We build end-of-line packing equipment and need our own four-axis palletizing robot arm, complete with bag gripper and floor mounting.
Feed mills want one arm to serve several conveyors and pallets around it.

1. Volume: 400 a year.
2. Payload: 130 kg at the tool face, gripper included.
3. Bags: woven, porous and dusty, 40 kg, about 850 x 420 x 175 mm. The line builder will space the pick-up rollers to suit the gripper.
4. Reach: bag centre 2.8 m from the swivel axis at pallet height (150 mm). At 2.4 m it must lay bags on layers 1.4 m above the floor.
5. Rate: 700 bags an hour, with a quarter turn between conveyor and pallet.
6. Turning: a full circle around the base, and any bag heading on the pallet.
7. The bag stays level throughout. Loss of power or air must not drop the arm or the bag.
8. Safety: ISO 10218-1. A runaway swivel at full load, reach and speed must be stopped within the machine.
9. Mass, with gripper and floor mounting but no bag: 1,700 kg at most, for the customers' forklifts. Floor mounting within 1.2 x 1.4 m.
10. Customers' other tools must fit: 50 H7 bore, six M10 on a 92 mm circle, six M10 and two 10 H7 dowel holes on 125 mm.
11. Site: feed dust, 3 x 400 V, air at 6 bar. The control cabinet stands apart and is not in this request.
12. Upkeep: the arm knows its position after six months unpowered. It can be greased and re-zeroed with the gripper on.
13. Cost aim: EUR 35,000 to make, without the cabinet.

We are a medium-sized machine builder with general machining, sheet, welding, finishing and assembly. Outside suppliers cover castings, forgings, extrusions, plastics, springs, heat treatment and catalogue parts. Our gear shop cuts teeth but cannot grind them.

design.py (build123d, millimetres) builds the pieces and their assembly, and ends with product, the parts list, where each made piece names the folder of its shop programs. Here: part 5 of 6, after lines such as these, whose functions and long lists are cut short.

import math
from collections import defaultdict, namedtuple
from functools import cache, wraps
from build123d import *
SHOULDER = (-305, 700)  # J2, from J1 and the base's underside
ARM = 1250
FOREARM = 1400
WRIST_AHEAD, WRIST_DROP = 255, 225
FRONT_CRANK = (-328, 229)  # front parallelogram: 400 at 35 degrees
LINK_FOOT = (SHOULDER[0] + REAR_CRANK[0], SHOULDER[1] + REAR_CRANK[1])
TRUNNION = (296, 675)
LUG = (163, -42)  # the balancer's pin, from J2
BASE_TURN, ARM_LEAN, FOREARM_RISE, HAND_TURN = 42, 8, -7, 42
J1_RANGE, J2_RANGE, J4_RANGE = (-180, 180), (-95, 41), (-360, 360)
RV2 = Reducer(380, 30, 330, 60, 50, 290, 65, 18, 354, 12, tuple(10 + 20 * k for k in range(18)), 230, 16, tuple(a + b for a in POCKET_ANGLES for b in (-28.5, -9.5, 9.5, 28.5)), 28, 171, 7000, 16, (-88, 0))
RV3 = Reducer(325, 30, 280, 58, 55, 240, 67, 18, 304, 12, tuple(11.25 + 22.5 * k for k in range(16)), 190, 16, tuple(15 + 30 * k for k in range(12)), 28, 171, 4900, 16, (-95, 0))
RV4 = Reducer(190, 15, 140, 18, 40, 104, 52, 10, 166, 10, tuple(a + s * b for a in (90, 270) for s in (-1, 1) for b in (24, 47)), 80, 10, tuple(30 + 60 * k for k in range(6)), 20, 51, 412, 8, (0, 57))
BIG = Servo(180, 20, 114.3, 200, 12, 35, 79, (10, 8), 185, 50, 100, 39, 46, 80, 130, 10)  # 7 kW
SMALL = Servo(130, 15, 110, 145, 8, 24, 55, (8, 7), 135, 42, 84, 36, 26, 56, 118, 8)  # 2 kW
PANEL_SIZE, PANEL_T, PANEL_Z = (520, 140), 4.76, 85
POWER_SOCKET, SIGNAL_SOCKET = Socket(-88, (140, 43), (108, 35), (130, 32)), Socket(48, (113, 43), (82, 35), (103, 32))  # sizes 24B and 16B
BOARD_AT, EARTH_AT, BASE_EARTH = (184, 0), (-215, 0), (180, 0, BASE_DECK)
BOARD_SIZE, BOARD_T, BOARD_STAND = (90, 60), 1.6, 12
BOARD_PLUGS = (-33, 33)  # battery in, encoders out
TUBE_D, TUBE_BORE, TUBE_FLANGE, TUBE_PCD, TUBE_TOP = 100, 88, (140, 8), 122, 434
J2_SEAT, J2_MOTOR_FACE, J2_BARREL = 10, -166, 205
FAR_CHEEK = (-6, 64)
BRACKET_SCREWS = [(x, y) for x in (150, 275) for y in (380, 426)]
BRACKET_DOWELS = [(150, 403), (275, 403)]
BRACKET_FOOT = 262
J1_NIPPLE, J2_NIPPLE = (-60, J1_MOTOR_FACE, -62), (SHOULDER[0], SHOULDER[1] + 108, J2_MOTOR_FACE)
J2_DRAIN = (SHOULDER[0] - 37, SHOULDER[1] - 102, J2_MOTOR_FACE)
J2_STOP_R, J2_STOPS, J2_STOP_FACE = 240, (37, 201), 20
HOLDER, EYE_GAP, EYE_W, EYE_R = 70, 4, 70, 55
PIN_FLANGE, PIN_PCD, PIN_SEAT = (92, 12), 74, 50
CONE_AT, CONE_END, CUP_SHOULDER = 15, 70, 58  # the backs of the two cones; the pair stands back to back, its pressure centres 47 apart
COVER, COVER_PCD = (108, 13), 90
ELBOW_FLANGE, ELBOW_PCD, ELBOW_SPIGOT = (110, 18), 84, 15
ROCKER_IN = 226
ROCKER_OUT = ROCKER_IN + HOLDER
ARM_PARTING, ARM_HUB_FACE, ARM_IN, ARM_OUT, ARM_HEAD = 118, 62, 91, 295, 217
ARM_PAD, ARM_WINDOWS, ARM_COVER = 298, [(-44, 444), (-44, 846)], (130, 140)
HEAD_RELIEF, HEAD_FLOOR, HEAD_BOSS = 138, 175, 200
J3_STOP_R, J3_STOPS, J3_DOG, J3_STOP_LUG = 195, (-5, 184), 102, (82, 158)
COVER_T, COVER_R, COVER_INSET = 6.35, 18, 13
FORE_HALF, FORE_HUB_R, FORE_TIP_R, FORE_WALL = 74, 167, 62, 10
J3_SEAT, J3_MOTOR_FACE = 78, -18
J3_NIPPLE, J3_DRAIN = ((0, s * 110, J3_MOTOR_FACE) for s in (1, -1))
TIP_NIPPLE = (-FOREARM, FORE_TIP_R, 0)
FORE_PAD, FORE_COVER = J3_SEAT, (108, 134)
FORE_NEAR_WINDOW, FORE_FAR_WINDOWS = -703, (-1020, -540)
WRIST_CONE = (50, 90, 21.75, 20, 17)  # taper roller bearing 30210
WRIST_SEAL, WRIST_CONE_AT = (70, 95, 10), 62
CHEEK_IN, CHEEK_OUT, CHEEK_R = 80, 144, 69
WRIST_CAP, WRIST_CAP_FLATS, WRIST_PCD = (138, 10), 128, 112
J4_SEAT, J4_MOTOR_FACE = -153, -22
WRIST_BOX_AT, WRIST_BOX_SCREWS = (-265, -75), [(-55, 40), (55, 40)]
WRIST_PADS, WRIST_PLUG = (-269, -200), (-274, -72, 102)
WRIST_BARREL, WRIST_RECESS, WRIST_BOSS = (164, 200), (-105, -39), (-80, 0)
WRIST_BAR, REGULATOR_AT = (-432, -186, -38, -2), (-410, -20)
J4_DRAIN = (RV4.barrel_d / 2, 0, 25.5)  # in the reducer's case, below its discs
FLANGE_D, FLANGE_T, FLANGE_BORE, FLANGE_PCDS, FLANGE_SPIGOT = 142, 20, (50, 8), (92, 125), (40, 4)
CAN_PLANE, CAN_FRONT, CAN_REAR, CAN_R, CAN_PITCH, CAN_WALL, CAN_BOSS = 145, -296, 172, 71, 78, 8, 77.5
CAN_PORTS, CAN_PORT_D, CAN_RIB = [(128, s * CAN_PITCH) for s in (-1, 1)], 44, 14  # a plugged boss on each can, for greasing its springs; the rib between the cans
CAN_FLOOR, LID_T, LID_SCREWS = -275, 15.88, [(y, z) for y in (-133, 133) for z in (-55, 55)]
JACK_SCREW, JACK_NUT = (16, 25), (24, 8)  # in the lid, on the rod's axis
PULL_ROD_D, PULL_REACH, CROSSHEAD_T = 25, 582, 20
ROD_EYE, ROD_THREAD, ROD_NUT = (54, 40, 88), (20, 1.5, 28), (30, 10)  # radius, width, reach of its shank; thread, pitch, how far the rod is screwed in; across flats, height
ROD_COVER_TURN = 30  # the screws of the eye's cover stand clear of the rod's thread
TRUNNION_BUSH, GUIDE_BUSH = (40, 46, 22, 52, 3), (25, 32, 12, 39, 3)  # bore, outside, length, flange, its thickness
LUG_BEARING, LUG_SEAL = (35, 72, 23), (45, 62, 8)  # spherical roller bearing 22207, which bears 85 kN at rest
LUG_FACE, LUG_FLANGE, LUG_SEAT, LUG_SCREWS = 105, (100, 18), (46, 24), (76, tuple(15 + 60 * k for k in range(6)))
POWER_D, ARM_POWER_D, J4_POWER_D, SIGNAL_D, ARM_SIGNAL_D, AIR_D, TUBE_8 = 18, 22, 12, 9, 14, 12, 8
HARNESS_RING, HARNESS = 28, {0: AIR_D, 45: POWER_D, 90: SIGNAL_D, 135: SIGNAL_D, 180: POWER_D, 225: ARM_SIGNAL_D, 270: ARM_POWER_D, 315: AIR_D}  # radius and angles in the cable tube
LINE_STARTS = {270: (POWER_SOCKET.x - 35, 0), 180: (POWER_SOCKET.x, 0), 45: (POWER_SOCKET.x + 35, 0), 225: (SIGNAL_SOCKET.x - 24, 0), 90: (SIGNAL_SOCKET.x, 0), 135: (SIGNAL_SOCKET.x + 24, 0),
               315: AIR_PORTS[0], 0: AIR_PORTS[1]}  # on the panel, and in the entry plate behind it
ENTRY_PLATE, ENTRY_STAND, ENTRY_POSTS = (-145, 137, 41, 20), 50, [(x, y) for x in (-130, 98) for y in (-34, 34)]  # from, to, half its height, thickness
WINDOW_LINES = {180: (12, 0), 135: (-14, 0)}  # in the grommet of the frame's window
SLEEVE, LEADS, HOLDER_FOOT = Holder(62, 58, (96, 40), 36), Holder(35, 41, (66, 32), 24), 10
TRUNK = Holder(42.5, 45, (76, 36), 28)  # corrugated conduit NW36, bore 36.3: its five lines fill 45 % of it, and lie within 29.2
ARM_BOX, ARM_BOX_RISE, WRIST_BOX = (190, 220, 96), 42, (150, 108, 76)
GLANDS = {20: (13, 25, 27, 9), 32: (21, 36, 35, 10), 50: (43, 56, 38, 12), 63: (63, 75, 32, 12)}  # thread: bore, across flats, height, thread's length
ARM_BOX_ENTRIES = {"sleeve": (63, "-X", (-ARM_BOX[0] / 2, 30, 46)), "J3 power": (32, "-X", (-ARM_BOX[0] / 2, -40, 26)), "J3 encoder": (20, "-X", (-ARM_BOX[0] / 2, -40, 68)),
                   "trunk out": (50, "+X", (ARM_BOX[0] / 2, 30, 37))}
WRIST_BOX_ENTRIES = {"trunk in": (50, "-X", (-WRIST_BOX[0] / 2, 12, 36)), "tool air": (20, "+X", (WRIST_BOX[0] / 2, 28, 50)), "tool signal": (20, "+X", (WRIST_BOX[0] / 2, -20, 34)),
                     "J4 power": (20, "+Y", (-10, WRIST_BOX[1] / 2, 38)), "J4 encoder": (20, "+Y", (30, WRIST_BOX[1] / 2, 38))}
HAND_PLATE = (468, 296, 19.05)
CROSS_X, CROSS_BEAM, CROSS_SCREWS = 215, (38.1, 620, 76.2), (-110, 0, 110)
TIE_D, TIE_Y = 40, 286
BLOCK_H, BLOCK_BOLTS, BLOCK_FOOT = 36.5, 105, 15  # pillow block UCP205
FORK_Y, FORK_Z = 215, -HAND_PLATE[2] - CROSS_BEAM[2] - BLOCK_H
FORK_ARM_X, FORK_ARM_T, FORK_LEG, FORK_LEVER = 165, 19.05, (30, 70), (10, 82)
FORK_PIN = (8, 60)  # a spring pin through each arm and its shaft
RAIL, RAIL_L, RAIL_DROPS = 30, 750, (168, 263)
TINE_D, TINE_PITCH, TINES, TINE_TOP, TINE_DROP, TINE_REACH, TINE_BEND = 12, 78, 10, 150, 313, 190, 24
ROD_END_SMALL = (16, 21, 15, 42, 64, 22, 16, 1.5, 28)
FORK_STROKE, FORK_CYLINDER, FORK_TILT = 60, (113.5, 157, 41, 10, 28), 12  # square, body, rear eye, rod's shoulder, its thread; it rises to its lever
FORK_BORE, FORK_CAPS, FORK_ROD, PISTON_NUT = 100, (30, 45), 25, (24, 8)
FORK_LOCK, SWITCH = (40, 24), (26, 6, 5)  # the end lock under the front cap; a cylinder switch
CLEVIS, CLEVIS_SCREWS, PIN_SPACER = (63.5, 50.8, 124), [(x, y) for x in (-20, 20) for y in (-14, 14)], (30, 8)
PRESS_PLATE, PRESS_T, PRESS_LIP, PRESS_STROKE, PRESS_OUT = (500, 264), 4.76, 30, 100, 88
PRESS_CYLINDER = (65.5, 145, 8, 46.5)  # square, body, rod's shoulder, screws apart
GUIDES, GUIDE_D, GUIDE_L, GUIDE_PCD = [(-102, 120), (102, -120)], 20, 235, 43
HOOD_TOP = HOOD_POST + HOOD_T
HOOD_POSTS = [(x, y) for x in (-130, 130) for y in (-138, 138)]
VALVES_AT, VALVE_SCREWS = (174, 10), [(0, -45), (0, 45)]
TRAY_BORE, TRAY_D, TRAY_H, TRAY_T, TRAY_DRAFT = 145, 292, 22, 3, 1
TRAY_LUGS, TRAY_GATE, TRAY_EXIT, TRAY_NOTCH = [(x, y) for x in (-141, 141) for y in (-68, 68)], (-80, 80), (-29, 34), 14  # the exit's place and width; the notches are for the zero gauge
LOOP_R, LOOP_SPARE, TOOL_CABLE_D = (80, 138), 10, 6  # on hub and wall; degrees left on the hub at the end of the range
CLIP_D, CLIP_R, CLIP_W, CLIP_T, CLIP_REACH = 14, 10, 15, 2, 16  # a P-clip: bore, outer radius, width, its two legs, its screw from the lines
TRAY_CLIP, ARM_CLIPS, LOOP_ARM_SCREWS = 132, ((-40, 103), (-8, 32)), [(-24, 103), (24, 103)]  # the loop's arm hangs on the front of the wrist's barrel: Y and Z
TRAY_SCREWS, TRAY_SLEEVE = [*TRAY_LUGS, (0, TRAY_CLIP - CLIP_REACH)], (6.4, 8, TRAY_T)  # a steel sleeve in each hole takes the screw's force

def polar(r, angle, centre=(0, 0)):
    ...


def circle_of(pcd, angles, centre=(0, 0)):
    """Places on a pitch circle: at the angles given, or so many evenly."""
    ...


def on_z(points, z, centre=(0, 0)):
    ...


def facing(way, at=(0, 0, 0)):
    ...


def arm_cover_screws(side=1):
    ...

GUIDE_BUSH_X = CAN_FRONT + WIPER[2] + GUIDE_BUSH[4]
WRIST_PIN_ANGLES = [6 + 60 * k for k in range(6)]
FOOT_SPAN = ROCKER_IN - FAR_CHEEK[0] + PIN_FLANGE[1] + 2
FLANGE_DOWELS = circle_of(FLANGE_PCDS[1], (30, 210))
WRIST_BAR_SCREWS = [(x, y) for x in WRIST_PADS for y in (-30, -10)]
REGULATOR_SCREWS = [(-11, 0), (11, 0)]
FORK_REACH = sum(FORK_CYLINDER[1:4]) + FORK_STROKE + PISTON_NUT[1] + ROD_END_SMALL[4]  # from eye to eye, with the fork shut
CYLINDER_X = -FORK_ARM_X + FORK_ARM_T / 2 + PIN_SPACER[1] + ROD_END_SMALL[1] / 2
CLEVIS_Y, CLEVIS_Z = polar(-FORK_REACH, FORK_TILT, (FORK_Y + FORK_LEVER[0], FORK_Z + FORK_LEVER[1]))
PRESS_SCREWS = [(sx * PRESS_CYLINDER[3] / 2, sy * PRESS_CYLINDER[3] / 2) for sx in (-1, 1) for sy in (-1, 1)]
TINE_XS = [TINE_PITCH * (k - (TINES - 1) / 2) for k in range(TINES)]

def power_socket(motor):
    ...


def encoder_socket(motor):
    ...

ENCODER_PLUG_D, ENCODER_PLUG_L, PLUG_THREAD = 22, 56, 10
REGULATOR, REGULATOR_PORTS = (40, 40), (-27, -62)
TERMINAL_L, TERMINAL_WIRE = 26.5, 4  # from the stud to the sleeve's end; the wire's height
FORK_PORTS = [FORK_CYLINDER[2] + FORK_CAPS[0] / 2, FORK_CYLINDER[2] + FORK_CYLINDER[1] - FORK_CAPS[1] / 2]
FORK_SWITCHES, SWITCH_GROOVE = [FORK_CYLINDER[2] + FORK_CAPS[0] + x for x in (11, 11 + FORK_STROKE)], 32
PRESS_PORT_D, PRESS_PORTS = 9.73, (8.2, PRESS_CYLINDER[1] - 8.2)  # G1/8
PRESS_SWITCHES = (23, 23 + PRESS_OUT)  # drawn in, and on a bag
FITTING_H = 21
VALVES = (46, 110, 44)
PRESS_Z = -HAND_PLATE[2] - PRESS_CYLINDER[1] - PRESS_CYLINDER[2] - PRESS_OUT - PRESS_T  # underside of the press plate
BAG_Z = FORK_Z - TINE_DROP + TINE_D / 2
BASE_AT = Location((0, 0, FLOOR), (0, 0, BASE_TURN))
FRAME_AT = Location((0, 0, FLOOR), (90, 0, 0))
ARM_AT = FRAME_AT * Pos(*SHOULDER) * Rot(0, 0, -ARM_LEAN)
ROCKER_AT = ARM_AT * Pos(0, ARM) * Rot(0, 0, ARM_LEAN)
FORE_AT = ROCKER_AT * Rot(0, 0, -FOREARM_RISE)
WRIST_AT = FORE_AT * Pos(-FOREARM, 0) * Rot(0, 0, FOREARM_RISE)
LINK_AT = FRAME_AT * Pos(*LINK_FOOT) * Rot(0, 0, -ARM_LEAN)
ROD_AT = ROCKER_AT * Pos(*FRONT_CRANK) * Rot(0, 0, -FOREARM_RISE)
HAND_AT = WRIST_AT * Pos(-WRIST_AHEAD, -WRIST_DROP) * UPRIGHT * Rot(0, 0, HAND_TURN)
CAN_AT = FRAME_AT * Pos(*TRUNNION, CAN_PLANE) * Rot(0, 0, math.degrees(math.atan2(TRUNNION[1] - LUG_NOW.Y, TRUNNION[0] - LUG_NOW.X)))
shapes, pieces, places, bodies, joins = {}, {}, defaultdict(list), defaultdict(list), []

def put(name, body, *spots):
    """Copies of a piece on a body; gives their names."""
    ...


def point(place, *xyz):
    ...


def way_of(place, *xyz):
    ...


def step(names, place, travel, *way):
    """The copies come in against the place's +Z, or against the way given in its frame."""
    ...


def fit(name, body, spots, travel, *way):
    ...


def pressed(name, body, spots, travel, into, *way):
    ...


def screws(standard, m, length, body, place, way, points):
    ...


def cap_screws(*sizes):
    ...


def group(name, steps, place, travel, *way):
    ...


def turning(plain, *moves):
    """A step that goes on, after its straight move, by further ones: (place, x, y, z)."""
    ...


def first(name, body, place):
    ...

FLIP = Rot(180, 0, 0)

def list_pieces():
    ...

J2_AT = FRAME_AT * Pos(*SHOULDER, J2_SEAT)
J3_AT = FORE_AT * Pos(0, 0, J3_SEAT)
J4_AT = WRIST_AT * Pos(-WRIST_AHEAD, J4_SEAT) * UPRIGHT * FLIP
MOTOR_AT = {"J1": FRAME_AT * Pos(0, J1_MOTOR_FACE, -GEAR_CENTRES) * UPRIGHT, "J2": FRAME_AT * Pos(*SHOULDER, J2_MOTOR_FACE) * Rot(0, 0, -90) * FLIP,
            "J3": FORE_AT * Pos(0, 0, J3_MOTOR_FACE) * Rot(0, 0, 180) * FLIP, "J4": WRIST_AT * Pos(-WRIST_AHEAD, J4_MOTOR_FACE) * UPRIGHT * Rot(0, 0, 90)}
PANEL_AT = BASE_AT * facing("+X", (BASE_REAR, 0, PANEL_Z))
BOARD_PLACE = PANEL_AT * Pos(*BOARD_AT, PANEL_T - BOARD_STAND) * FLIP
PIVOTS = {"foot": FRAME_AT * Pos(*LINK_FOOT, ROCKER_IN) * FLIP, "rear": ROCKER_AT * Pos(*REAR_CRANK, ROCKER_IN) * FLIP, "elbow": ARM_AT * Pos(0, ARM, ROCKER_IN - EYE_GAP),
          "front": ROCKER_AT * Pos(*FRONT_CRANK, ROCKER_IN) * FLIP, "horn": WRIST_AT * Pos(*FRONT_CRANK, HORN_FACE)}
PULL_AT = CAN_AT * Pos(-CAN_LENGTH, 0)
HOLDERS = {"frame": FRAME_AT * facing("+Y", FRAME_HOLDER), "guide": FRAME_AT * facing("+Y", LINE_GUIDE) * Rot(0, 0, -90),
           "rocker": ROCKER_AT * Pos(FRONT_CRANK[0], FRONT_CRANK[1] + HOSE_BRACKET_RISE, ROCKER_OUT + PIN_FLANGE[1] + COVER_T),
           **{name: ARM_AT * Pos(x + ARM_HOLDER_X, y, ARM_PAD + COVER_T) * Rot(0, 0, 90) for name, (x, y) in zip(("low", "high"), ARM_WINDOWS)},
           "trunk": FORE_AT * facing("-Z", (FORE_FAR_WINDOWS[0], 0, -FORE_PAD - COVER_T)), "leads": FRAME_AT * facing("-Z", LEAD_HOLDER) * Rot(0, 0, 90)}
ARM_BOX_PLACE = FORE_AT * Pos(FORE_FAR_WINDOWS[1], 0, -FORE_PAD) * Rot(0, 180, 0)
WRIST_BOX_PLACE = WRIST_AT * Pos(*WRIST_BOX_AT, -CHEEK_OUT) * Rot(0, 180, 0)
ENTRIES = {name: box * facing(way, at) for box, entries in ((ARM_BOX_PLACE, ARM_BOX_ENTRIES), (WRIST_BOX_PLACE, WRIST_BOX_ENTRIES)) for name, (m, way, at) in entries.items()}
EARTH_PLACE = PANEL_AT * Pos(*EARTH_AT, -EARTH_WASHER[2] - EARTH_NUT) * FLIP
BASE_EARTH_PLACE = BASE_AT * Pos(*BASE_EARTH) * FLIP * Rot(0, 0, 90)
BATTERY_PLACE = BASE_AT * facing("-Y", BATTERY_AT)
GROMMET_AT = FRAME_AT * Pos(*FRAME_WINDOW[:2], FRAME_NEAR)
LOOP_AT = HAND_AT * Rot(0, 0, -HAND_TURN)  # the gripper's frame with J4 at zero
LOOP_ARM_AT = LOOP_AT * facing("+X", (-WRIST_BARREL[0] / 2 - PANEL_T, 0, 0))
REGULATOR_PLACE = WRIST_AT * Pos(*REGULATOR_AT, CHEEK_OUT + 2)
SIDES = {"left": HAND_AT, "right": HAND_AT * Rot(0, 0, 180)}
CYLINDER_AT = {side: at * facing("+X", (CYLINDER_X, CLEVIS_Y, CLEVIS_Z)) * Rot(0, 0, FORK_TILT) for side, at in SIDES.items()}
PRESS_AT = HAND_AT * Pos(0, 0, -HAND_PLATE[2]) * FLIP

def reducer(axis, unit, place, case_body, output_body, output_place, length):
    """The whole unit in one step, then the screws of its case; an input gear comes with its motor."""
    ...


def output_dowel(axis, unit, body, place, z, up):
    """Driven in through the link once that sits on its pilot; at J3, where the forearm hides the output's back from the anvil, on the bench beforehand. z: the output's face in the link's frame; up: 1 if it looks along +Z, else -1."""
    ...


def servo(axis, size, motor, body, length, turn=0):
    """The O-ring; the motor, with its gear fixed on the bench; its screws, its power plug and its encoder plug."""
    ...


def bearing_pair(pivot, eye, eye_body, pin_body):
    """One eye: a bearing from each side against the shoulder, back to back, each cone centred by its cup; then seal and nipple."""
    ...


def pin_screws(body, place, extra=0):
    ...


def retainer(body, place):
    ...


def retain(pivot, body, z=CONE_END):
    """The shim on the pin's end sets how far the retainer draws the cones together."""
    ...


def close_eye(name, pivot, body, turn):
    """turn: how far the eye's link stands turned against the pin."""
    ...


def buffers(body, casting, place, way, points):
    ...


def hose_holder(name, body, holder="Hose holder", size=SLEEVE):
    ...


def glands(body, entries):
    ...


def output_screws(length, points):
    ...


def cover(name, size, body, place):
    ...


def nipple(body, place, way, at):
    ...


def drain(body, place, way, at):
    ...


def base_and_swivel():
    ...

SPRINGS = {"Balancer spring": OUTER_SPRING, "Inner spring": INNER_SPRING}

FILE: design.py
def balancer():
    along, rear, bush = PULL_AT * facing("+X"), CAN_AT * facing("+X", (CAN_REAR, 0, 0)), CAN_AT * facing("-X", (GUIDE_BUSH_X, 0, 0))
    floors = [CAN_AT * facing("+X", (CAN_FLOOR, s * CAN_PITCH, 0)) for s in (-1, 1)]
    head = along * Pos(0, 0, PULL_REACH) * Rot(0, 0, 90) * FLIP
    return [first("Balancer housing", "balancer", CAN_AT), *[pressed("Trunnion bush", "balancer", [CAN_AT * facing(way, (0, 0, s * CAN_BOSS))], 35, "Balancer housing-1") for way, s in (("+Z", 1), ("-Z", -1))],
            pressed("Rod bush", "balancer", [bush], 35, "Balancer housing-1"), pressed("Rod wiper", "balancer", [bush * Pos(0, 0, GUIDE_BUSH[4])], 15, "Balancer housing-1"),
            *[drain("balancer", CAN_AT, "+Z", at) for at in on_z(CAN_PORTS, CAN_BOSS - 1)],
            fit("Spring guide", "balancer", floors, 450), *[fit(name, "balancer", [floor * Pos(0, 0, size.seat) for floor in floors], 450) for name, size in SPRINGS.items()],
            fit("Spring guide", "pull rod", [head * Pos(0, s * CAN_PITCH) for s in (-1, 1)], 160, 0, 0, -1),
            *group("pull rod", [first("Pull rod", "pull rod", along), fit("Crosshead", "pull rod", [head], 60, 0, 0, -1)], along, 600),
            fit("Rod end nut", "pull rod", [along * Pos(0, 0, ROD_EYE[2])], 45, 0, 0, -1), fit("Balancer rod end", "pull rod", [PULL_AT], 40, -1, 0, 0),
            pressed("Rod end seal", "pull rod", [PULL_AT * Pos(0, 0, LUG_SEAL[2] - ROD_EYE[1] / 2) * FLIP], 15, "Balancer rod end-1"),
            step(put("Lug bearing outer ring", "pull rod", PULL_AT) + put("Lug bearing inner ring", "lower arm", PULL_AT), PULL_AT, 40),
            fit("Balancer lid", "balancer", [rear], 20), cap_screws(10, 30, "balancer", rear, "+Z", on_z(LID_SCREWS, LID_T)),
            screws("ISO4026", *JACK_SCREW, "balancer", rear, "+Z", [(0, 0, JACK_SCREW[1])]), fit("Jack nut", "balancer", [rear * Pos(0, 0, LID_T)], 20)]


def trunnion(place):
    return [fit("Trunnion", "frame", [place], 110, 0, 0, -1), pin_screws("frame", place), nipple("frame", place, "-Z", (0, 0, -HOLDER - PIN_FLANGE[1]))]


def shoulder():
    """The balancer is greased and closed on a press. It goes on and comes off with the lower arm 12 degrees forward, at its dead centre: there the jack screw, turned in by 4.2 mm
    with 17 N m, meets the rod's end and takes the springs off the pin. In service it stands back, flush with the lid's inside, under its lock nut."""
    j2, lug, eye = ARM_AT * Pos(0, 0, J2_SEAT), ARM_AT * Pos(*LUG), PULL_AT * Pos(0, 0, ROD_EYE[1] / 2) * Rot(0, 0, ROD_COVER_TURN)
    arm = [first("Lower arm", "lower arm", ARM_AT), fit("Balancer pin", "lower arm", [lug * Pos(0, 0, LUG_FACE)], 50),
           cap_screws(10, 25, "lower arm", lug, "+Z", on_z(circle_of(*LUG_SCREWS), LUG_FACE + LUG_FLANGE[1] - 11))]
    order = [*reducer("J2", RV2, J2_AT, "frame", "lower arm", j2, 50), *servo("J2", "Large", BIG, "frame", 40),
             nipple("frame", FRAME_AT, "-Z", J2_NIPPLE), drain("frame", FRAME_AT, "-Z", J2_DRAIN),
             *buffers("frame", "Swivel frame-1", FRAME_AT, "+Z", on_z([polar(J2_STOP_R, a, SHOULDER) for a in J2_STOPS], J2_STOP_FACE)),
             *group("lower arm", arm, ARM_AT, 320), output_dowel("J2", RV2, "lower arm", j2, RV2.face, 1), *output_screws(70, on_z(circle_of(RV2.out_pcd, RV2.out_angles), ARM_PARTING)),
             *trunnion(FRAME_AT * Pos(*TRUNNION, FAR_CHEEK[1])), *group("balancer", balancer(), CAN_AT, 260), *retainer("lower arm", lug * Pos(0, 0, CAN_PLANE + LUG_BEARING[2] / 2)),
             fit("Rod end cover", "pull rod", [eye], 30), screws("ISO7380", 6, 25, "pull rod", eye, "+Z", on_z(circle_of(COVER_PCD, 6), COVER[1])), nipple("pull rod", eye, "+Z", (0, 0, COVER[1]))]
    foot, bush = PIVOTS["foot"], FRAME_AT * Pos(*LINK_FOOT, FAR_CHEEK[0])
    link = [first("Rear link", "rear link", LINK_AT), *bearing_pair("foot", "Rear link-1", "rear link", "frame"), *close_eye("Seal cover", "foot", "rear link", ARM_LEAN),
            pressed("Pivot seal", "rear link", [foot * Pos(0, 0, EYE_GAP + EYE_W + COVER[1]) * FLIP], 15, "Seal cover-1", 0, 0, -1), *bearing_pair("rear", "Rear link-1", "rear link", "rocker")]
    return order + [*group("rear link", link, LINK_AT, 260), pressed("Bracket dowel", "frame", [FRAME_AT * Pos(*p) for p in on_z(BRACKET_DOWELS, ROCKER_IN - 17)], 30, "Swivel frame-1"),
                    fit("Link bracket", "frame", [FRAME_AT], 60), cap_screws(16, 60, "frame", FRAME_AT, "+Z", on_z(BRACKET_SCREWS, BRACKET_FOOT)), *trunnion(FRAME_AT * Pos(*TRUNNION, ROCKER_IN) * FLIP),
                    fit("Foot pin", "frame", [foot], 340, 0, 0, -1), pin_screws("frame", foot), fit("Foot sleeve", "frame", [foot * Pos(0, 0, CONE_END)], 190),
                    fit("Foot bush", "frame", [bush], 45, 0, 0, -1), *retain("foot", "frame", FOOT_SPAN), cap_screws(8, 30, "frame", bush, "-Z", on_z(circle_of(PIN_PCD, 6), -PIN_FLANGE[1]))]


def elbow():
    output = ARM_AT * Pos(0, ARM, J3_SEAT)
    unit, case_screws = reducer("J3", RV3, J3_AT, "forearm", "lower arm", output, 55)
    forearm = [first("Forearm", "forearm", FORE_AT), *group("J3 gearing", [unit, output_dowel("J3", RV3, "lower arm", output, RV3.face, 1)], J3_AT, 260), case_screws,
               *servo("J3", "Large", BIG, "forearm", 35), nipple("forearm", FORE_AT, "-Z", J3_NIPPLE),
               drain("forearm", FORE_AT, "-Z", J3_DRAIN), nipple("forearm", FORE_AT, "+Y", TIP_NIPPLE), *buffers("forearm", "Forearm-1", FORE_AT, "+Z", [(*polar(J3_STOP_R, J3_DOG), J3_SEAT)])]
    for side in (Location(), FLIP):
        tip = FORE_AT * Pos(-FOREARM, 0) * side
        spot = tip * Pos(0, 0, WRIST_CONE_AT - WRIST_CONE[2])
        forearm.append(step(put("Wrist bearing cup", "forearm", spot) + put("Wrist bearing cone", "wrist", spot), tip, 45))
        joins.append([forearm[-1]["put"][0], "Forearm-1", "press"])
        forearm.append(pressed("Wrist seal", "forearm", [tip * Pos(0, 0, FORE_HALF) * FLIP], 15, "Forearm-1", 0, 0, -1))
    forearm += [*cover("Forearm cover", FORE_COVER, "forearm", FORE_AT * Pos(FORE_NEAR_WINDOW, 0, FORE_PAD)), *cover("Trunk cover", FORE_COVER, "forearm", FORE_AT * Pos(FORE_FAR_WINDOWS[0], 0, -FORE_PAD) * FLIP),
                *cover("Forearm junction box", FORE_COVER, "forearm", ARM_BOX_PLACE), *glands("forearm", ARM_BOX_ENTRIES), *hose_holder("trunk", "forearm", "Trunk holder", TRUNK)]
    pin = PIVOTS["elbow"]
    order = [*group("forearm", forearm, FORE_AT, 200, 0, 0, -1), *output_screws(55, on_z(circle_of(RV3.out_pcd, RV3.out_angles), HEAD_FLOOR, (0, ARM))),
             fit("Elbow pin", "lower arm", [pin], 40), cap_screws(8, 25, "lower arm", ARM_AT, "+Z", on_z(circle_of(ELBOW_PCD, 6), HEAD_BOSS + ELBOW_FLANGE[1] - 8, (0, ARM)))]
    rocker = [first("Rocker", "rocker", ROCKER_AT), *bearing_pair("elbow", "Rocker-1", "rocker", "lower arm")]
    order += [*group("rocker", rocker, ROCKER_AT, 120), *retain("elbow", "lower arm"), *close_eye("Eye cover", "elbow", "rocker", ARM_LEAN),
              fit("Link pin", "rocker", [PIVOTS["rear"]], 150, 0, 0, -1), pin_screws("rocker", PIVOTS["rear"]), *retain("rear", "rocker"), *close_eye("Eye cover", "rear", "rear link", ARM_LEAN)]
    for (x, y), name, s, side in zip(ARM_WINDOWS, ("low", "high"), (1, -1), (Location(), Pos(0, 0, COVER_T) * FLIP)):
        pad = ARM_AT * Pos(x, y, ARM_PAD)
        order += [fit("Arm cover", "lower arm", [pad * side], 20, 0, 0, s), screws("ISO7380", 6, 16, "lower arm", pad, "+Z", on_z(arm_cover_screws(s), COVER_T)), *hose_holder(name, "lower arm")]
    return order


def wrist():
    output = HAND_AT * Pos(0, 0, WRIST_DROP + J4_SEAT) * FLIP
    housing = [first("Wrist housing", "wrist", WRIST_AT), *reducer("J4", RV4, J4_AT, "wrist", "hand", output, 35), fit("Tool flange", "hand", [HAND_AT], 20, 0, 0, -1), output_dowel("J4", RV4, "hand", HAND_AT, FLANGE_T, -1),
               cap_screws(10, 25, "hand", HAND_AT, "-Z", on_z(circle_of(RV4.out_pcd, RV4.out_angles), 11)), nipple("wrist", WRIST_AT, "+Z", WRIST_PLUG), drain("wrist", J4_AT, "+X", J4_DRAIN), *servo("J4", "Small", SMALL, "wrist", 30),
               fit("Wrist junction box", "wrist", [WRIST_BOX_PLACE], 20), screws("ISO7380", 6, 16, "wrist", WRIST_BOX_PLACE, "+Z", on_z(WRIST_BOX_SCREWS, COVER_T)), *glands("wrist", WRIST_BOX_ENTRIES)]
    bar = WRIST_AT * Pos(0, 0, CHEEK_OUT + 2)
    housing += [fit("Wrist bar", "wrist", [bar], 20), screws("ISO7380", 6, 16, "wrist", bar, "+Z", on_z(WRIST_BAR_SCREWS, PANEL_T)),
                fit("Air regulator", "wrist", [REGULATOR_PLACE], 60, -1, 0, 0), screws("ISO7380", 6, 16, "wrist", REGULATOR_PLACE, "+Z", on_z(REGULATOR_SCREWS, PANEL_T))]
    order = group("wrist", housing, WRIST_AT, 250, -1, 0, 0)
    for s, side in ((1, Location()), (-1, FLIP)):
        pin = WRIST_AT * Pos(0, 0, s * CHEEK_OUT) * side * Rot(0, 0, (s - 1) * WRIST_PIN_ANGLES[0])
        shimmed = [first("Wrist pin", "wrist", pin), fit("Wrist shim", "wrist", [pin * Pos(0, 0, WRIST_CONE_AT - CHEEK_OUT)], 30, 0, 0, -1)]
        order += [*group(f"wrist pin {1 + (s < 0)}", shimmed, pin, 110), cap_screws(8, 30, "wrist", pin, "+Z", on_z(circle_of(WRIST_PCD, WRIST_PIN_ANGLES), WRIST_CAP[1]))]
    front, horn = PIVOTS["front"], PIVOTS["horn"]
    upper_rod = [first("Upper rod", "upper rod", ROD_AT), *bearing_pair("horn", "Upper rod-1", "upper rod", "wrist"), *bearing_pair("front", "Upper rod-1", "upper rod", "rocker")]
    return order + [*group("upper rod", upper_rod, ROD_AT, 200, 0, 1, 0),
                    fit("Link pin", "wrist", [horn], 150, 0, 0, -1), pin_screws("wrist", horn), *retain("horn", "wrist"), *close_eye("Eye cover", "horn", "upper rod", -FOREARM_RISE),
                    fit("Link pin", "rocker", [front], 150, 0, 0, -1), fit("Hose bracket", "rocker", [ROCKER_AT * Pos(*FRONT_CRANK, ROCKER_OUT + PIN_FLANGE[1])], 20), pin_screws("rocker", front, COVER_T),
                    *retain("front", "rocker"), *close_eye("Eye cover", "front", "upper rod", FOREARM_RISE), *hose_holder("rocker", "rocker")]


EYE_SEAT = Pos(0, 0, -ROD_END_SMALL[1] / 2 - PIN_SPACER[1])
ROD_EYE_AT = {side: at * Pos(FORK_REACH, 0) for side, at in CYLINDER_AT.items()}


def fork_drive(side):
    cylinder, eye, clevis = CYLINDER_AT[side], ROD_EYE_AT[side], SIDES[side] * Pos(CYLINDER_X, CLEVIS_Y, -HAND_PLATE[2])
    drive = [{"put": put("Fork cylinder", side + " cylinder", cylinder) + put("Fork piston", side + " piston", cylinder) + put("Fork cylinder ball", "hand", cylinder)},
             fit("Piston nut", side + " piston", [eye * facing("+X", (-ROD_END_SMALL[4] - PISTON_NUT[1], 0, 0))], 40),
             step(put("Fork rod end", side + " piston", eye * Rot(0, 0, 180)) + put("Fork rod end ball", side + " fork", eye), eye, 30, 1, 0, 0),
             fit("Fork air fitting", side + " cylinder", [cylinder * Pos(x, 0, FORK_CYLINDER[0] / 2) for x in FORK_PORTS], 10)]
    return [fit("Clevis block", "hand", [clevis], 120, 0, 0, -1), cap_screws(10, 30, "hand", clevis, "+Z", on_z(CLEVIS_SCREWS, HAND_PLATE[2] - 11)),
            *group(side + " drive", drive, cylinder, 160, 0, -1, 0), turning(cap_screws(16, 60, "hand", cylinder, "+Z", [(0, 0, CLEVIS[0] / 2)]), (cylinder, 0, -120, 0))]


def fork(side):
    body, pivot, eye = side + " fork", SIDES[side] * Pos(0, FORK_Y, FORK_Z), ROD_EYE_AT[side]
    arms = [pivot * facing("+X", (s * FORK_ARM_X, 0, 0)) for s in (-1, 1)]
    rail_y = FORK_LEG[0] - RAIL / 2
    comb = [first("Fork shaft", body, pivot * facing("+X")), fit("Fork arm", body, arms[:1], 100, 0, 0, -1), fit("Fork arm", body, arms[1:], 100),
            *[pressed("Fork pin", body, [arm * facing("-X", (FORK_PIN[1] / 2, 0, 0))], 70, f"Fork arm-{len(places['Fork arm']) - 1 + k}") for k, arm in enumerate(arms)],
            fit("Tine rail", body, [pivot * Pos(0, rail_y, -z) for z in RAIL_DROPS], 200, 0, -1, 0),
            cap_screws(8, 55, body, pivot, "+Y", [(s * FORK_ARM_X, FORK_LEG[1], -z) for s in (-1, 1) for z in RAIL_DROPS]),
            fit("Tine", body, [pivot * Pos(x, rail_y, -TINE_TOP) for x in TINE_XS], 140, 0, 0, -1),
            cap_screws(6, 10, body, pivot, "+Y", [(x, rail_y + TINE_D / 2 + 10, -z) for x in TINE_XS for z in RAIL_DROPS])]
    for s in (-1, 1):
        spot = pivot * Pos(s * CROSS_X, 0, BLOCK_H) * FLIP * Rot(0, 0, 90 * s)
        comb.append(step(put("Pillow block housing", "hand", spot) + put("Pillow block outer ring", "hand", spot) + put("Pillow block inner ring", body, spot), pivot, 60, s, 0, 0))
        joins.append([comb[-1]["put"][2], comb[0]["put"][0], "press"])
    feet = [(s * CROSS_X, k * BLOCK_BOLTS / 2) for s in (-1, 1) for k in (-1, 1)]
    built, way_in = group(body, comb, pivot, 60, 0, 0, -1)
    return [built, turning(way_in, (pivot, 0, 500, 0)), fit("Block washer", "hand", [pivot * facing("-Z", p) for p in on_z(feet, BLOCK_H - BLOCK_FOOT)], 400), cap_screws(10, 35, "hand", pivot, "-Z", on_z(feet, BLOCK_H - BLOCK_FOOT - 2)),
            turning(fit("Pin spacer", body, [eye * EYE_SEAT], 70, 0, 1, 0), (eye, 250, 0, 0)), turning(cap_screws(16, 45, body, eye, "+Z", [(0, 0, ROD_END_SMALL[1] / 2)]), (eye, 0, 70, 0), (eye, 250, 0, 0))]


def line_clip(body, place, length):
    return [fit("Line clip", body, [place], 30), screws("ISO7380", 6, length, body, place, "+Z", [(0, CLIP_REACH, CLIP_T - CLIP_R)])]


def loop_arm():
    """The upper clip lies under one of the arm's two screws."""
    upper, lower = (LOOP_ARM_AT * Pos(*at, -CLIP_R) * Rot(0, 180, 0) * Rot(0, 0, turn) for at, turn in zip(ARM_CLIPS, (90, 0)))
    return [fit("Loop arm", "wrist", [LOOP_ARM_AT], 30, 0, 0, -1), screws("ISO7380", 6, 16, "wrist", LOOP_ARM_AT, "-Z", on_z(LOOP_ARM_SCREWS[1:], 0)), *line_clip("wrist", upper, 20), *line_clip("wrist", lower, 12)]

def gripper():
    t, plate, tie_z = HAND_PLATE[2], HAND_AT * Pos(0, 0, PRESS_Z), -HAND_PLATE[2] - CROSS_BEAM[2] / 2
    frame = [first("Gripper plate", "hand", HAND_AT), fit("Cross beam", "hand", [HAND_AT * Pos(s * CROSS_X, 0, -t) for s in (-1, 1)], 20, 0, 0, -1),
             cap_screws(10, 40, "hand", HAND_AT, "+Z", [(s * CROSS_X, y, 0) for s in (-1, 1) for y in CROSS_SCREWS]),
             fit("Tie bar", "hand", [HAND_AT * facing("+X", (0, s * TIE_Y, tie_z)) for s in (-1, 1)], 70, 0, 1, 0),
             *[cap_screws(10, 60, "hand", HAND_AT, way, [(k * (CROSS_X + CROSS_BEAM[0] / 2), s * TIE_Y, tie_z) for s in (-1, 1)]) for way, k in (("+X", 1), ("-X", -1))],
             fit("Guide bush", "hand", [HAND_AT * Pos(x, y, -t) * FLIP for x, y in GUIDES], 120), cap_screws(5, 20, "hand", HAND_AT, "-Z", [p for g in GUIDES for p in on_z(circle_of(GUIDE_PCD, 4), -t - 8, g)]),
             *fork_drive("left"), *fork_drive("right"),
             step(put("Press cylinder", "hand", PRESS_AT) + put("Press piston", "press", PRESS_AT * Pos(0, 0, PRESS_OUT)), PRESS_AT, 120), cap_screws(8, 20, "hand", HAND_AT, "+Z", on_z(PRESS_SCREWS, -9)),
             fit("Press air fitting", "hand", [PRESS_AT * facing("+Y", (0, PRESS_CYLINDER[0] / 2, z)) for z in PRESS_PORTS], 10),
             fit("Valve island", "hand", [HAND_AT * Pos(*VALVES_AT)], 20), cap_screws(6, 40, "hand", HAND_AT, "+Z", on_z(VALVE_SCREWS, 25, VALVES_AT)),
             fit("Loop tray", "hand", [HAND_AT], 60), pressed("Tray sleeve", "hand", [HAND_AT * Pos(*p) for p in TRAY_SCREWS], 30, "Loop tray-1"), screws("ISO7380", 6, 12, "hand", HAND_AT, "+Z", on_z(TRAY_LUGS, TRAY_T)),
             *line_clip("hand", HAND_AT * Pos(0, TRAY_CLIP, TRAY_T + CLIP_R) * Rot(0, 0, 180), 16), fit("Hood post", "hand", [HAND_AT * Pos(*p) for p in HOOD_POSTS], 15),
             *[fit("Valve hood", "hand", [at * Pos(0, 0, HOOD_TOP) * FLIP], 220, 0, 1, 0) for at in SIDES.values()],
             screws("ISO7380", 6, 12, "hand", HAND_AT, "+Z", on_z(HOOD_POSTS, HOOD_TOP))]
    return [*loop_arm(), pressed("Flange dowel", "hand", [HAND_AT * Pos(*p) for p in on_z(FLANGE_DOWELS, -12.5)], 20, "Tool flange-1", 0, 0, -1), *group("gripper", frame, HAND_AT, 120, 0, 0, -1),
            cap_screws(10, 30, "hand", HAND_AT, "-Z", on_z(circle_of(FLANGE_PCDS[1], 6), -t)),
            fit("Guide rod", "press", [plate * Pos(x, y, PRESS_T) for x, y in GUIDES], 260, 0, 0, -1),
            fit("Press plate", "press", [plate], 30, 0, 0, -1), screws("ISO7380", 10, 20, "press", plate, "-Z", on_z([(0, 0), *GUIDES], 0)), *fork("left"), *fork("right"),
            fit("Bag", "bag", [HAND_AT * Pos(0, 0, BAG_Z)], 950, -1, 0, 0)]


def copies_of(name):
    return [place * shapes[name] for place in places[name]]


# ================================================================ Cables and hoses
RUBBER, AIR_TUBE, EARTH_LEAD = "black rubber", "#2d62b0 plastic", "#9cb82a plastic"


def node(body, place, at, *way):
    return [body, point(place, *at), way_of(place, *way)]


def laid(d, finish, *legs):
    """Straights with bends of 3.2 diameters; a leg is (body, place, corners), and a corner on a straight is a fixed point."""
    row = [(body, Vector(point(place, *p))) for body, place, corners_ in legs for p in corners_]
    ways = [(b[1] - a[1]).normalized() for a, b in zip(row, row[1:])]
    through = [(*row[0], ways[0])]
    for (body, corner), before, after in zip(row[1:], ways, ways[1:]):
        back = 3.2 * d * math.tan(math.radians(before.get_angle(after)) / 2)
        through += [(body, corner - before * back, before), (body, corner + after * back, after)] if back > 1 else [(body, corner, after)]
    through.append((*row[-1], ways[-1]))
    return {"d": d, "finish": finish, "through": [[body, [round(v, 2) for v in at], [round(v, 4) for v in way]] for body, at, way in through]}


# The corners of each line's way. In the base every line lies in a loose bow, which gives it length when J1 twists the bundle.
BASE_BOWS = {
    0: [(150, 120, 75), (110, 85, 70)],
    45: [(290, -60, 90), (115, 90, 100)],
    90: [(255, 65, 85), (110, 80, 85)],
    135: [(185, 100, 105), (60, 105, 135)],
    180: [(225, -75, 80), (110, -45, 75)],
    225: [(215, 45, 20), (95, -40, 95)],
    270: [(110, -105, 90), (60, -85, 90)],
    315: [(220, 135, 10), (100, 20, 90)],
}
FRAME_RUNS = {
    0: [(5, 485, 45), (-15, 465, 160), (0, 440, 215)],
    45: [(55, 810, -20), (170, 875, -35)],
    90: [(60, 615, -50), (160, 840, -70)],
    135: [(-70, 465, 20), (-145, 490, 80), (-302, 422, 130)],
    180: [(-45, 485, 35), (-160, 455, 110), (-276, 422, 140)],
    225: [(-30, 465, 40), (-35, 470, 120), (-25, 460, 200)],
    270: [(-22, 505, 49), (-29, 487, 152), (11, 456, 223)],
    315: [(10, 455, 45), (-20, 455, 135), (-30, 445, 210)],
}
MOTOR_RUNS = {
    45: [(215, 700, -55), (240, 640, -115)],
    90: [(190, 735, -85), (185, 710, -120)],
    135: [(-280, 435, -270)],
    180: [(-285, 410, -165)],
}
SMALL_RUNS = {
    "battery": [(365, -81, 109), (381, 139, 112)],
    "backup": [(415, 114, 130), (415, 89, 133)],
    "base earth": [(219, -43, 134), (415, -22, 136)],
    "tool air": [(-410, -82, 62), (-352, -82, 43)],
    "tool signal": [(-392, -105, -139), (-352, -95, 37)],
}
HAND_RUNS = {
    "tool air": [(191, 186, 10)],
    "tool signal": [(191, 186, 17)],
    "press out": [(156, -70, 16), (140, -155, 10), (80, -155, -25)],
    "right in": [(166, -155, 16), (105, -160, -25), (35, -100, -65)],
    "left out": [(176, -155, 16), (110, -155, -45), (35, -100, -80)],
    "press in": [(186, -165, 16), (125, -165, -25), (100, -160, -45)],
    "left in": [(156, 155, 16), (105, 155, -25), (40, 110, -55)],
    "right out": [(166, 155, 16), (125, 155, -25), (35, 90, -90)],
    "left switches": [(174, 165, 16), (100, 160, -20), (0, 75, -45)],
    "right switches": [(179, 170, 16), (95, 135, -60), (65, 35, -60)],
    "press switches": [(184, 170, 16), (100, 140, -75), (70, 60, -120)],
}
# The sleeve over the elbow, in the rocker's frame: point and direction. It is 1350 long from holder to box, where the forearm's lowest pose needs 1290, and clears the upper rod in its highest.
ELBOW_LOOP = [((-445, 350, 330), (-0.8, -0.1, -0.7)), ((-395, 385, -140), (0.7, 0, -0.7)), ((-215, 285, -235), (0.6, -0.8, 0)), ((-185, 120, -200), (-0.3, -0.9, 0.3))]
LEAD_PLACES = {45: (0, -4), 90: (0, 10)}  # in the holder on the far cheek
SLEEVE_PLACES = {270: (-12, 10), 225: (14, 10), 315: (9, -15), 0: (-9, -15)}  # in the sleeve's mouth


def into_plug(body, axis, motor, power, lead):
    socket, length = (power_socket(motor), motor.plug_l) if power else (encoder_socket(motor), ENCODER_PLUG_L)
    return body, MOTOR_AT[axis] * socket, [(0, 0, length + lead), (0, 0, length)]


def through_j1(angle, *legs):
    """From the back of the panel through the entry plate, in a bow through the base, and up the cable tube at an angle from the robot's rear. The lines lie untwisted with J1 at the middle of its range."""
    d, (x, y) = HARNESS[angle], polar(HARNESS_RING, angle)
    panel = "base", PANEL_AT, [(*LINE_STARTS[angle], z) for z in (-PANEL_T - 17 if d == AIR_D else PANEL_T - 20, -ENTRY_STAND - ENTRY_PLATE[3])]
    bow = "base", BASE_AT, [*BASE_BOWS[angle], (x, y, BASE_BOWS[angle][-1][2])]
    return laid(d, AIR_TUBE if d == AIR_D else RUBBER, panel, bow, ("frame", FRAME_AT, [(x, TUBE_TOP, -y), *FRAME_RUNS[angle]]), *legs)


def out_of_box(body, entry, lead):
    return body, ENTRIES[entry], [(0, 0, 0), (0, 0, lead)]


def in_gland(body, entry, m, way=1):
    """The two ends of a gland; way: 1 leaving its box, -1 entering."""
    return [node(body, ENTRIES[entry], (0, 0, z), 0, 0, way) for z in (0, GLANDS[m][2])[::way]]


SLEEVE_MOUTH = HOLDERS["frame"] * Pos(22, 0, SLEEVE.height)


def base_lines():
    """Each of the eight is gripped at the entry plate and again on the frame: by the holder on the far cheek, the window's grommet or the sleeve's holder. The sleeve's four pass the guide ring on their way."""
    lines = []
    for angle, power, lead in ((45, True, 90), (90, False, 60)):
        y, z = LEAD_PLACES[angle]
        lines.append(through_j1(angle, ("frame", HOLDERS["leads"], [(x, y, LEADS.height + z) for x in (-12, 12)]), ("frame", FRAME_AT, MOTOR_RUNS[angle]), into_plug("frame", "J1", BIG, power, lead)))
    for angle, power, lead in ((180, True, 90), (135, False, 150)):
        lines.append(through_j1(angle, ("frame", GROMMET_AT, [(*WINDOW_LINES[angle], z) for z in (5, -12)]), ("frame", FRAME_AT, MOTOR_RUNS[angle]), into_plug("frame", "J2", BIG, power, lead)))
    lines += [through_j1(angle, ("frame", SLEEVE_MOUTH, [(80, *at), (0, *at)])) for angle, at in SLEEVE_PLACES.items()]
    to_socket = lambda x, y, lead: ("base", PANEL_AT, [(x, y, PANEL_T - 20 - lead), (x, y, PANEL_T - 20)])
    run = lambda name: ("base", BASE_AT, SMALL_RUNS[name])
    return lines + [
        laid(4, "red plastic", ("base", BATTERY_PLACE, [(0, 0, -54), (0, 0, -72)]), run("battery"), ("base", BOARD_PLACE, [(BOARD_PLUGS[0], 0, z) for z in (32, BOARD_T + 7)])),
        laid(5, RUBBER, ("base", BOARD_PLACE, [(BOARD_PLUGS[1], 0, z) for z in (BOARD_T + 7, 32)]), run("backup"), to_socket(SIGNAL_SOCKET.x + 34, 10, 18)),
        laid(6, EARTH_LEAD, ("base", EARTH_PLACE, [(x, 0, TERMINAL_WIRE) for x in (TERMINAL_L, POWER_SOCKET.x - POWER_SOCKET.cut[0] / 2 + 2 - EARTH_AT[0])])),
        laid(6, EARTH_LEAD, ("base", BASE_EARTH_PLACE, [(TERMINAL_L + x, 0, TERMINAL_WIRE) for x in (0, 22)]), run("base earth"), to_socket(POWER_SOCKET.x + 48, 11, 20)),
    ]


def from_valves(name):
    """The way of one of the gripper's lines, from an end of the valve island."""
    x, y, z = HAND_RUNS[name][0]
    return [(x, VALVES_AT[1] + math.copysign(VALVES[1] / 2, y), z), *HAND_RUNS[name]]


def across_j4(name, d, finish, start, off):
    """Down the loop's arm, round the tray's hub, back along its wall, and on to the valve island; off: its place in the bundle, whose two lines are tied together."""
    (hub, wall), ((y0, z0), (y1, z1)), x = LOOP_R, ARM_CLIPS, -WRIST_BARREL[0] / 2 - PANEL_T - CLIP_R
    floor, held, middle = TRAY_T + CLIP_D / 2 + off, TRAY_T + CLIP_R + off, (hub + wall) / 2
    bend = 180 - LOOP_SPARE - (J4_RANGE[1] - HAND_TURN) * wall / (hub + wall) - HAND_TURN
    round_j4 = lambda body, place, r, angle, z, way, fall=0: node(body, place, (*polar(r, angle), z), *polar(1, angle + 90 * way), -fall)
    down = laid(d, finish, start, ("wrist", WRIST_AT, SMALL_RUNS[name]), ("wrist", LOOP_AT, [(x, y0 + off, z0), (x, y0 + off, z1 + off), (x, y1 + CLIP_W / 2, z1 + off)]))
    turns = [round_j4("wrist", LOOP_AT, hub + 2, 125, floor + 10, -1, 0.2), round_j4("wrist", LOOP_AT, hub, 75, floor, -1), round_j4("hand", HAND_AT, hub, bend, floor, -1),
             node("hand", HAND_AT, (*polar(wall - middle, bend - 90, polar(middle, bend)), floor), *polar(1, bend), 0), *[round_j4("hand", HAND_AT, wall, angle, floor, 1) for angle in (bend, 0, 55)]]
    out = laid(d, finish, ("hand", HAND_AT, [(CLIP_W / 2, TRAY_CLIP, held), (TRAY_EXIT[0] - 5, TRAY_CLIP, held), (TRAY_EXIT[0] - 5, TRAY_CLIP + 54, held), *from_valves(name)[::-1]]))
    return {**down, "through": down["through"] + turns + out["through"]}


def arm_lines():
    held = lambda body, name, way: node(body, HOLDERS[name], (0, 0, SLEEVE.height), way, 0, 0)
    port = lambda k, z: (0, REGULATOR_PORTS[k], -REGULATOR[1] - z)
    return [
        {"d": SLEEVE.d, "finish": RUBBER, "through": [
            node("frame", SLEEVE_MOUTH, (0, 0, 0), -1, 0, 0), held("frame", "frame", -1), node("frame", FRAME_AT, (-275, 640, 340), 0, 1, 0.1), held("lower arm", "low", 1), held("lower arm", "high", 1),
            node("rocker", ROCKER_AT, (-10, -40, 385), 0, 1, 0), held("rocker", "rocker", -1), *[node("rocker", ROCKER_AT, at, *way) for at, way in ELBOW_LOOP], *in_gland("forearm", "sleeve", 63, -1)]},
        laid(POWER_D, RUBBER, out_of_box("forearm", "J3 power", 70), into_plug("forearm", "J3", BIG, True, 50)),
        laid(SIGNAL_D, RUBBER, out_of_box("forearm", "J3 encoder", 55), into_plug("forearm", "J3", BIG, False, 90)),
        {"d": TRUNK.d, "finish": RUBBER, "through": [*in_gland("forearm", "trunk out", 50), *[node("forearm", HOLDERS["trunk"], (x, 0, TRUNK.height), -1, 0, 0) for x in (14, -14)],
                                                     node("wrist", WRIST_AT, (75, -28, -235), -1, -0.3, 0), *in_gland("wrist", "trunk in", 50, -1)]},
        laid(J4_POWER_D, RUBBER, out_of_box("wrist", "J4 power", 98), ("wrist", MOTOR_AT["J4"] * power_socket(SMALL), [(0, 0, SMALL.plug_l)])),
        laid(SIGNAL_D, RUBBER, out_of_box("wrist", "J4 encoder", 80), into_plug("wrist", "J4", SMALL, False, 80)),
        laid(AIR_D, AIR_TUBE, out_of_box("wrist", "tool air", WRIST_BOX_AT[0] - WRIST_BOX[0] / 2 - REGULATOR_AT[0]), ("wrist", REGULATOR_PLACE, [port(0, 10)])),
        across_j4("tool air", TUBE_8, AIR_TUBE, ("wrist", REGULATOR_PLACE, [port(1, 10)]), -TOOL_CABLE_D / 2),
        across_j4("tool signal", TOOL_CABLE_D, RUBBER, out_of_box("wrist", "tool signal", 58), TUBE_8 / 2),
    ]


def gripper_lines():
    """From the valve island to the cylinders' ports and switches."""
    fitting = lambda side, k: (side + " cylinder", CYLINDER_AT[side], [(FORK_PORTS[k], 0, FORK_CYLINDER[0] / 2 + out) for out in (52, FITTING_H)])
    press = lambda k: ("hand", PRESS_AT, [(0, PRESS_CYLINDER[0] / 2 + out, PRESS_PORTS[k]) for out in (52, FITTING_H)])
    switches = lambda side: (side + " cylinder", CYLINDER_AT[side], [(FORK_SWITCHES[1], SWITCH_GROOVE, FORK_CYLINDER[0] / 2 + SWITCH[2] + out) for out in (16, 0)])
    ends = {"press in": press(1), "left out": fitting("left", 0), "press out": press(0), "right in": fitting("right", 1), "left in": fitting("left", 1), "right out": fitting("right", 0),
            "left switches": switches("left"), "right switches": switches("right"), "press switches": ("hand", PRESS_AT, [(PRESS_CYLINDER[0] / 2 + SWITCH[2] + out, 0, PRESS_SWITCHES[1]) for out in (16, 0)])}
    return [laid(*((4, RUBBER) if "switches" in name else (TUBE_8, AIR_TUBE)), ("hand", HAND_AT, from_valves(name)), end) for name, end in ends.items()]


# ================================================================ Joints
def hinge(name, on, moves, place, *way, **words):
    return {"name": name, "type": "hinge", "on": on, "moves": moves, "at": point(place), "axis": way_of(place, *way), **words}


def slide(name, on, moves, place, *way, **words):
    return {**hinge(name, on, moves, place, *way, **words), "type": "slide"}


def loop(first_body, second_body, place):
    return {"between": [first_body, second_body], "at": point(place), "axis": way_of(place)}


def from_pose(limits, pose):
    return [limit - pose for limit in limits]


def drive(joint, size, copy, unit, speed, gears=1):
    """What the motor gives through its gearing, and no more than the reducer bears."""
    rated, peak = (EFFICIENCY * gears * unit.ratio * torque for torque in {"Large": (44.6, 119), "Small": (6.4, 19)}[size])
    return {"joint": joint, "by": [f"{size} motor stator-{copy}", f"{size} motor rotor-{copy}"], "rated": math.floor(min(rated, unit.rated)), "peak": math.floor(min(peak, 2.5 * unit.rated)), "speed": speed, "brake": True}


EFFICIENCY = 0.82  # of a cycloidal reducer
ELBOW_POSE = FOREARM_RISE - ARM_LEAN
BACK = (0, 0, -1)  # a positive turn leans the lower arm back and lifts the forearm
UP = (0, 1, 0)

if __name__ == "__main__":
    list_pieces()
    order = base_and_swivel() + shoulder() + elbow() + wrist() + gripper()
    assembly = Compound(children=[
        *copies_of("Floor plate"),  # Floor plate
        *copies_of("Floor beam"),  # Floor beam
        *copies_of("Floor dowel"),  # Floor dowel
        *copies_of("J1 reducer case"),  # J1 reducer case
        *copies_of("J1 main bearing"),  # J1 main bearing
        *copies_of("J1 output seal"),  # J1 output seal
        *copies_of("J1 reducer output"),  # J1 reducer output
        *copies_of("J1 case O-ring"),  # J1 case O-ring
        *copies_of("J1 input sleeve"),  # J1 input sleeve
        *copies_of("Centre gear"),  # Centre gear
        *copies_of("Base"),  # Base
        *copies_of("Swivel stop pin"),  # Swivel stop pin
        *copies_of("Drain plug"),  # Drain plug
        *copies_of("Earth terminal"),  # Earth terminal
        *copies_of("Earth washer"),  # Earth washer
        *copies_of("Swivel frame"),  # Swivel frame
        *copies_of("Tube seal"),  # Tube seal
        *copies_of("Crush cap"),  # Crush cap
        *copies_of("Crush tube"),  # Crush tube
        *copies_of("Inner stop rail"),  # Inner stop rail
        *copies_of("Outer stop rail"),  # Outer stop rail
        *copies_of("Tube O-ring"),  # Tube O-ring
        *copies_of("Cable tube"),  # Cable tube
        *copies_of("Tube guard"),  # Tube guard
        *copies_of("Port O-ring"),  # Port O-ring
        *copies_of("Output dowel"),  # Output dowel
        *copies_of("Base washer"),  # Base washer
        *copies_of("Large motor stator"),  # Large motor stator
        *copies_of("Large motor rotor"),  # Large motor rotor
        *copies_of("Large motor bearing"),  # Large motor bearing
        *copies_of("Large motor brake"),  # Large motor brake
        *copies_of("Large motor encoder"),  # Large motor encoder
        *copies_of("Pinion"),  # Pinion
        *copies_of("Large motor O-ring"),  # Large motor O-ring
        *copies_of("Large power plug"),  # Large power plug
        *copies_of("Encoder plug"),  # Encoder plug
        *copies_of("Grease nipple"),  # Grease nipple
        *copies_of("Hose holder"),  # Hose holder
        *copies_of("Lead holder"),  # Lead holder
        *copies_of("Window grommet"),  # Window grommet
        *copies_of("Connector panel"),  # Connector panel
        *copies_of("Board standoff"),  # Board standoff
        *copies_of("Battery board"),  # Battery board
        *copies_of("Earth nut"),  # Earth nut
        *copies_of("Panel socket"),  # Panel socket
        *copies_of("Signal socket"),  # Signal socket
        *copies_of("Air bulkhead"),  # Air bulkhead
        *copies_of("Bulkhead nut"),  # Bulkhead nut
        *copies_of("Entry post"),  # Entry post
        *copies_of("Entry plate"),  # Entry plate
        *copies_of("Battery cover"),  # Battery cover
        *copies_of("Encoder battery"),  # Encoder battery
        *copies_of("Lower arm"),  # Lower arm
        *copies_of("Balancer pin"),  # Balancer pin
        *copies_of("Stop pin"),  # Stop pin
        *copies_of("Stop buffer"),  # Stop buffer
        *copies_of("J2 reducer case"),  # J2 reducer case
        *copies_of("J2 main bearing"),  # J2 main bearing
        *copies_of("J2 output seal"),  # J2 output seal
        *copies_of("J2 reducer output"),  # J2 reducer output
        *copies_of("J2 case O-ring"),  # J2 case O-ring
        *copies_of("J2 input gear"),  # J2 input gear
        *copies_of("Output washer"),  # Output washer
        *copies_of("Trunnion"),  # Trunnion
        *copies_of("Balancer housing"),  # Balancer housing
        *copies_of("Trunnion bush"),  # Trunnion bush
        *copies_of("Rod bush"),  # Rod bush
        *copies_of("Rod wiper"),  # Rod wiper
        *copies_of("Spring guide"),  # Spring guide
        *copies_of("Balancer spring"),  # Balancer spring
        *copies_of("Inner spring"),  # Inner spring
        *copies_of("Pull rod"),  # Pull rod
        *copies_of("Crosshead"),  # Crosshead
        *copies_of("Rod end nut"),  # Rod end nut
        *copies_of("Balancer rod end"),  # Balancer rod end
        *copies_of("Rod end seal"),  # Rod end seal
        *copies_of("Lug bearing outer ring"),  # Lug bearing outer ring
        *copies_of("Lug bearing inner ring"),  # Lug bearing inner ring
        *copies_of("Balancer lid"),  # Balancer lid
        *copies_of("Jack nut"),  # Jack nut
        *copies_of("Retainer"),  # Retainer
        *copies_of("Rod end cover"),  # Rod end cover
        *copies_of("Rear link"),  # Rear link
        *copies_of("Pivot bearing cup"),  # Pivot bearing cup
        *copies_of("Pivot bearing cone"),  # Pivot bearing cone
        *copies_of("Pivot seal"),  # Pivot seal
        *copies_of("Seal cover"),  # Seal cover
        *copies_of("Bracket dowel"),  # Bracket dowel
        *copies_of("Link bracket"),  # Link bracket
        *copies_of("Foot pin"),  # Foot pin
        *copies_of("Foot sleeve"),  # Foot sleeve
        *copies_of("Foot bush"),  # Foot bush
        *copies_of("Pivot shim"),  # Pivot shim
        *copies_of("Forearm"),  # Forearm
        *copies_of("J3 reducer case"),  # J3 reducer case
        *copies_of("J3 main bearing"),  # J3 main bearing
        *copies_of("J3 output seal"),  # J3 output seal
        *copies_of("J3 reducer output"),  # J3 reducer output
        *copies_of("J3 case O-ring"),  # J3 case O-ring
        *copies_of("J3 input gear"),  # J3 input gear
        *copies_of("Wrist bearing cup"),  # Wrist bearing cup
        *copies_of("Wrist bearing cone"),  # Wrist bearing cone
        *copies_of("Wrist seal"),  # Wrist seal
        *copies_of("Forearm cover"),  # Forearm cover
        *copies_of("Trunk cover"),  # Trunk cover
        *copies_of("Forearm junction box"),  # Forearm junction box
        *copies_of("Gland 63"),  # Gland 63
        *copies_of("Gland 32"),  # Gland 32
        *copies_of("Gland 20"),  # Gland 20
        *copies_of("Gland 50"),  # Gland 50
        *copies_of("Trunk holder"),  # Trunk holder
        *copies_of("Elbow pin"),  # Elbow pin
        *copies_of("Rocker"),  # Rocker
        *copies_of("Eye cover"),  # Eye cover
        *copies_of("Link pin"),  # Link pin
        *copies_of("Arm cover"),  # Arm cover
        *copies_of("Wrist housing"),  # Wrist housing
        *copies_of("J4 reducer case"),  # J4 reducer case
        *copies_of("J4 main bearing"),  # J4 main bearing
        *copies_of("J4 output seal"),  # J4 output seal
        *copies_of("J4 reducer output"),  # J4 reducer output
        *copies_of("J4 case O-ring"),  # J4 case O-ring
        *copies_of("Tool flange"),  # Tool flange
        *copies_of("Wrist dowel"),  # Wrist dowel
        *copies_of("Small motor stator"),  # Small motor stator
        *copies_of("Small motor rotor"),  # Small motor rotor
        *copies_of("Small motor bearing"),  # Small motor bearing
        *copies_of("Small motor brake"),  # Small motor brake
        *copies_of("Small motor encoder"),  # Small motor encoder
        *copies_of("J4 input gear"),  # J4 input gear
        *copies_of("Small motor O-ring"),  # Small motor O-ring
        *copies_of("Small power plug"),  # Small power plug
        *copies_of("Wrist junction box"),  # Wrist junction box
        *copies_of("Wrist bar"),  # Wrist bar
        *copies_of("Air regulator"),  # Air regulator
        *copies_of("Wrist pin"),  # Wrist pin
        *copies_of("Wrist shim"),  # Wrist shim
        *copies_of("Upper rod"),  # Upper rod
        *copies_of("Hose bracket"),  # Hose bracket
        *copies_of("Gripper plate"),  # Gripper plate
        *copies_of("Cross beam"),  # Cross beam
        *copies_of("Tie bar"),  # Tie bar
        *copies_of("Guide bush"),  # Guide bush
        *copies_of("Fork cylinder"),  # Fork cylinder
        *copies_of("Fork piston"),  # Fork piston
        *copies_of("Fork cylinder ball"),  # Fork cylinder ball
        *copies_of("Piston nut"),  # Piston nut
        *copies_of("Fork rod end"),  # Fork rod end
        *copies_of("Fork rod end ball"),  # Fork rod end ball
        *copies_of("Fork air fitting"),  # Fork air fitting
        *copies_of("Clevis block"),  # Clevis block
        *copies_of("Press cylinder"),  # Press cylinder
        *copies_of("Press piston"),  # Press piston
        *copies_of("Press air fitting"),  # Press air fitting
        *copies_of("Valve island"),  # Valve island
        *copies_of("Loop tray"),  # Loop tray
        *copies_of("Tray sleeve"),  # Tray sleeve
        *copies_of("Line clip"),  # Line clip
        *copies_of("Hood post"),  # Hood post
        *copies_of("Valve hood"),  # Valve hood
        *copies_of("Loop arm"),  # Loop arm
        *copies_of("Flange dowel"),  # Flange dowel
        *copies_of("Guide rod"),  # Guide rod
        *copies_of("Press plate"),  # Press plate
        *copies_of("Fork shaft"),  # Fork shaft
        *copies_of("Fork arm"),  # Fork arm
        *copies_of("Fork pin"),  # Fork pin
        *copies_of("Tine rail"),  # Tine rail
        *copies_of("Tine"),  # Tine
        *copies_of("Pillow block housing"),  # Pillow block housing
        *copies_of("Pillow block outer ring"),  # Pillow block outer ring
        *copies_of("Pillow block inner ring"),  # Pillow block inner ring
        *copies_of("Block washer"),  # Block washer
        *copies_of("Pin spacer"),  # Pin spacer
        *copies_of("Bag"),  # Bag
        *copies_of("Bolt M6x20"),  # Bolt M6x20
        *copies_of("Bolt M20x65"),  # Bolt M20x65
        *copies_of("Button screw M6x12"),  # Button screw M6x12
        *copies_of("Button screw M6x16"),  # Button screw M6x16
        *copies_of("Button screw M6x20"),  # Button screw M6x20
        *copies_of("Button screw M6x25"),  # Button screw M6x25
        *copies_of("Button screw M10x20"),  # Button screw M10x20
        *copies_of("Button screw M10x25"),  # Button screw M10x25
        *copies_of("Cap screw M3x8"),  # Cap screw M3x8
        *copies_of("Cap screw M4x8"),  # Cap screw M4x8
        *copies_of("Cap screw M5x20"),  # Cap screw M5x20
        *copies_of("Cap screw M6x10"),  # Cap screw M6x10
        *copies_of("Cap screw M6x12"),  # Cap screw M6x12
        *copies_of("Cap screw M6x16"),  # Cap screw M6x16
        *copies_of("Cap screw M6x20"),  # Cap screw M6x20
        *copies_of("Cap screw M6x30"),  # Cap screw M6x30
        *copies_of("Cap screw M6x40"),  # Cap screw M6x40
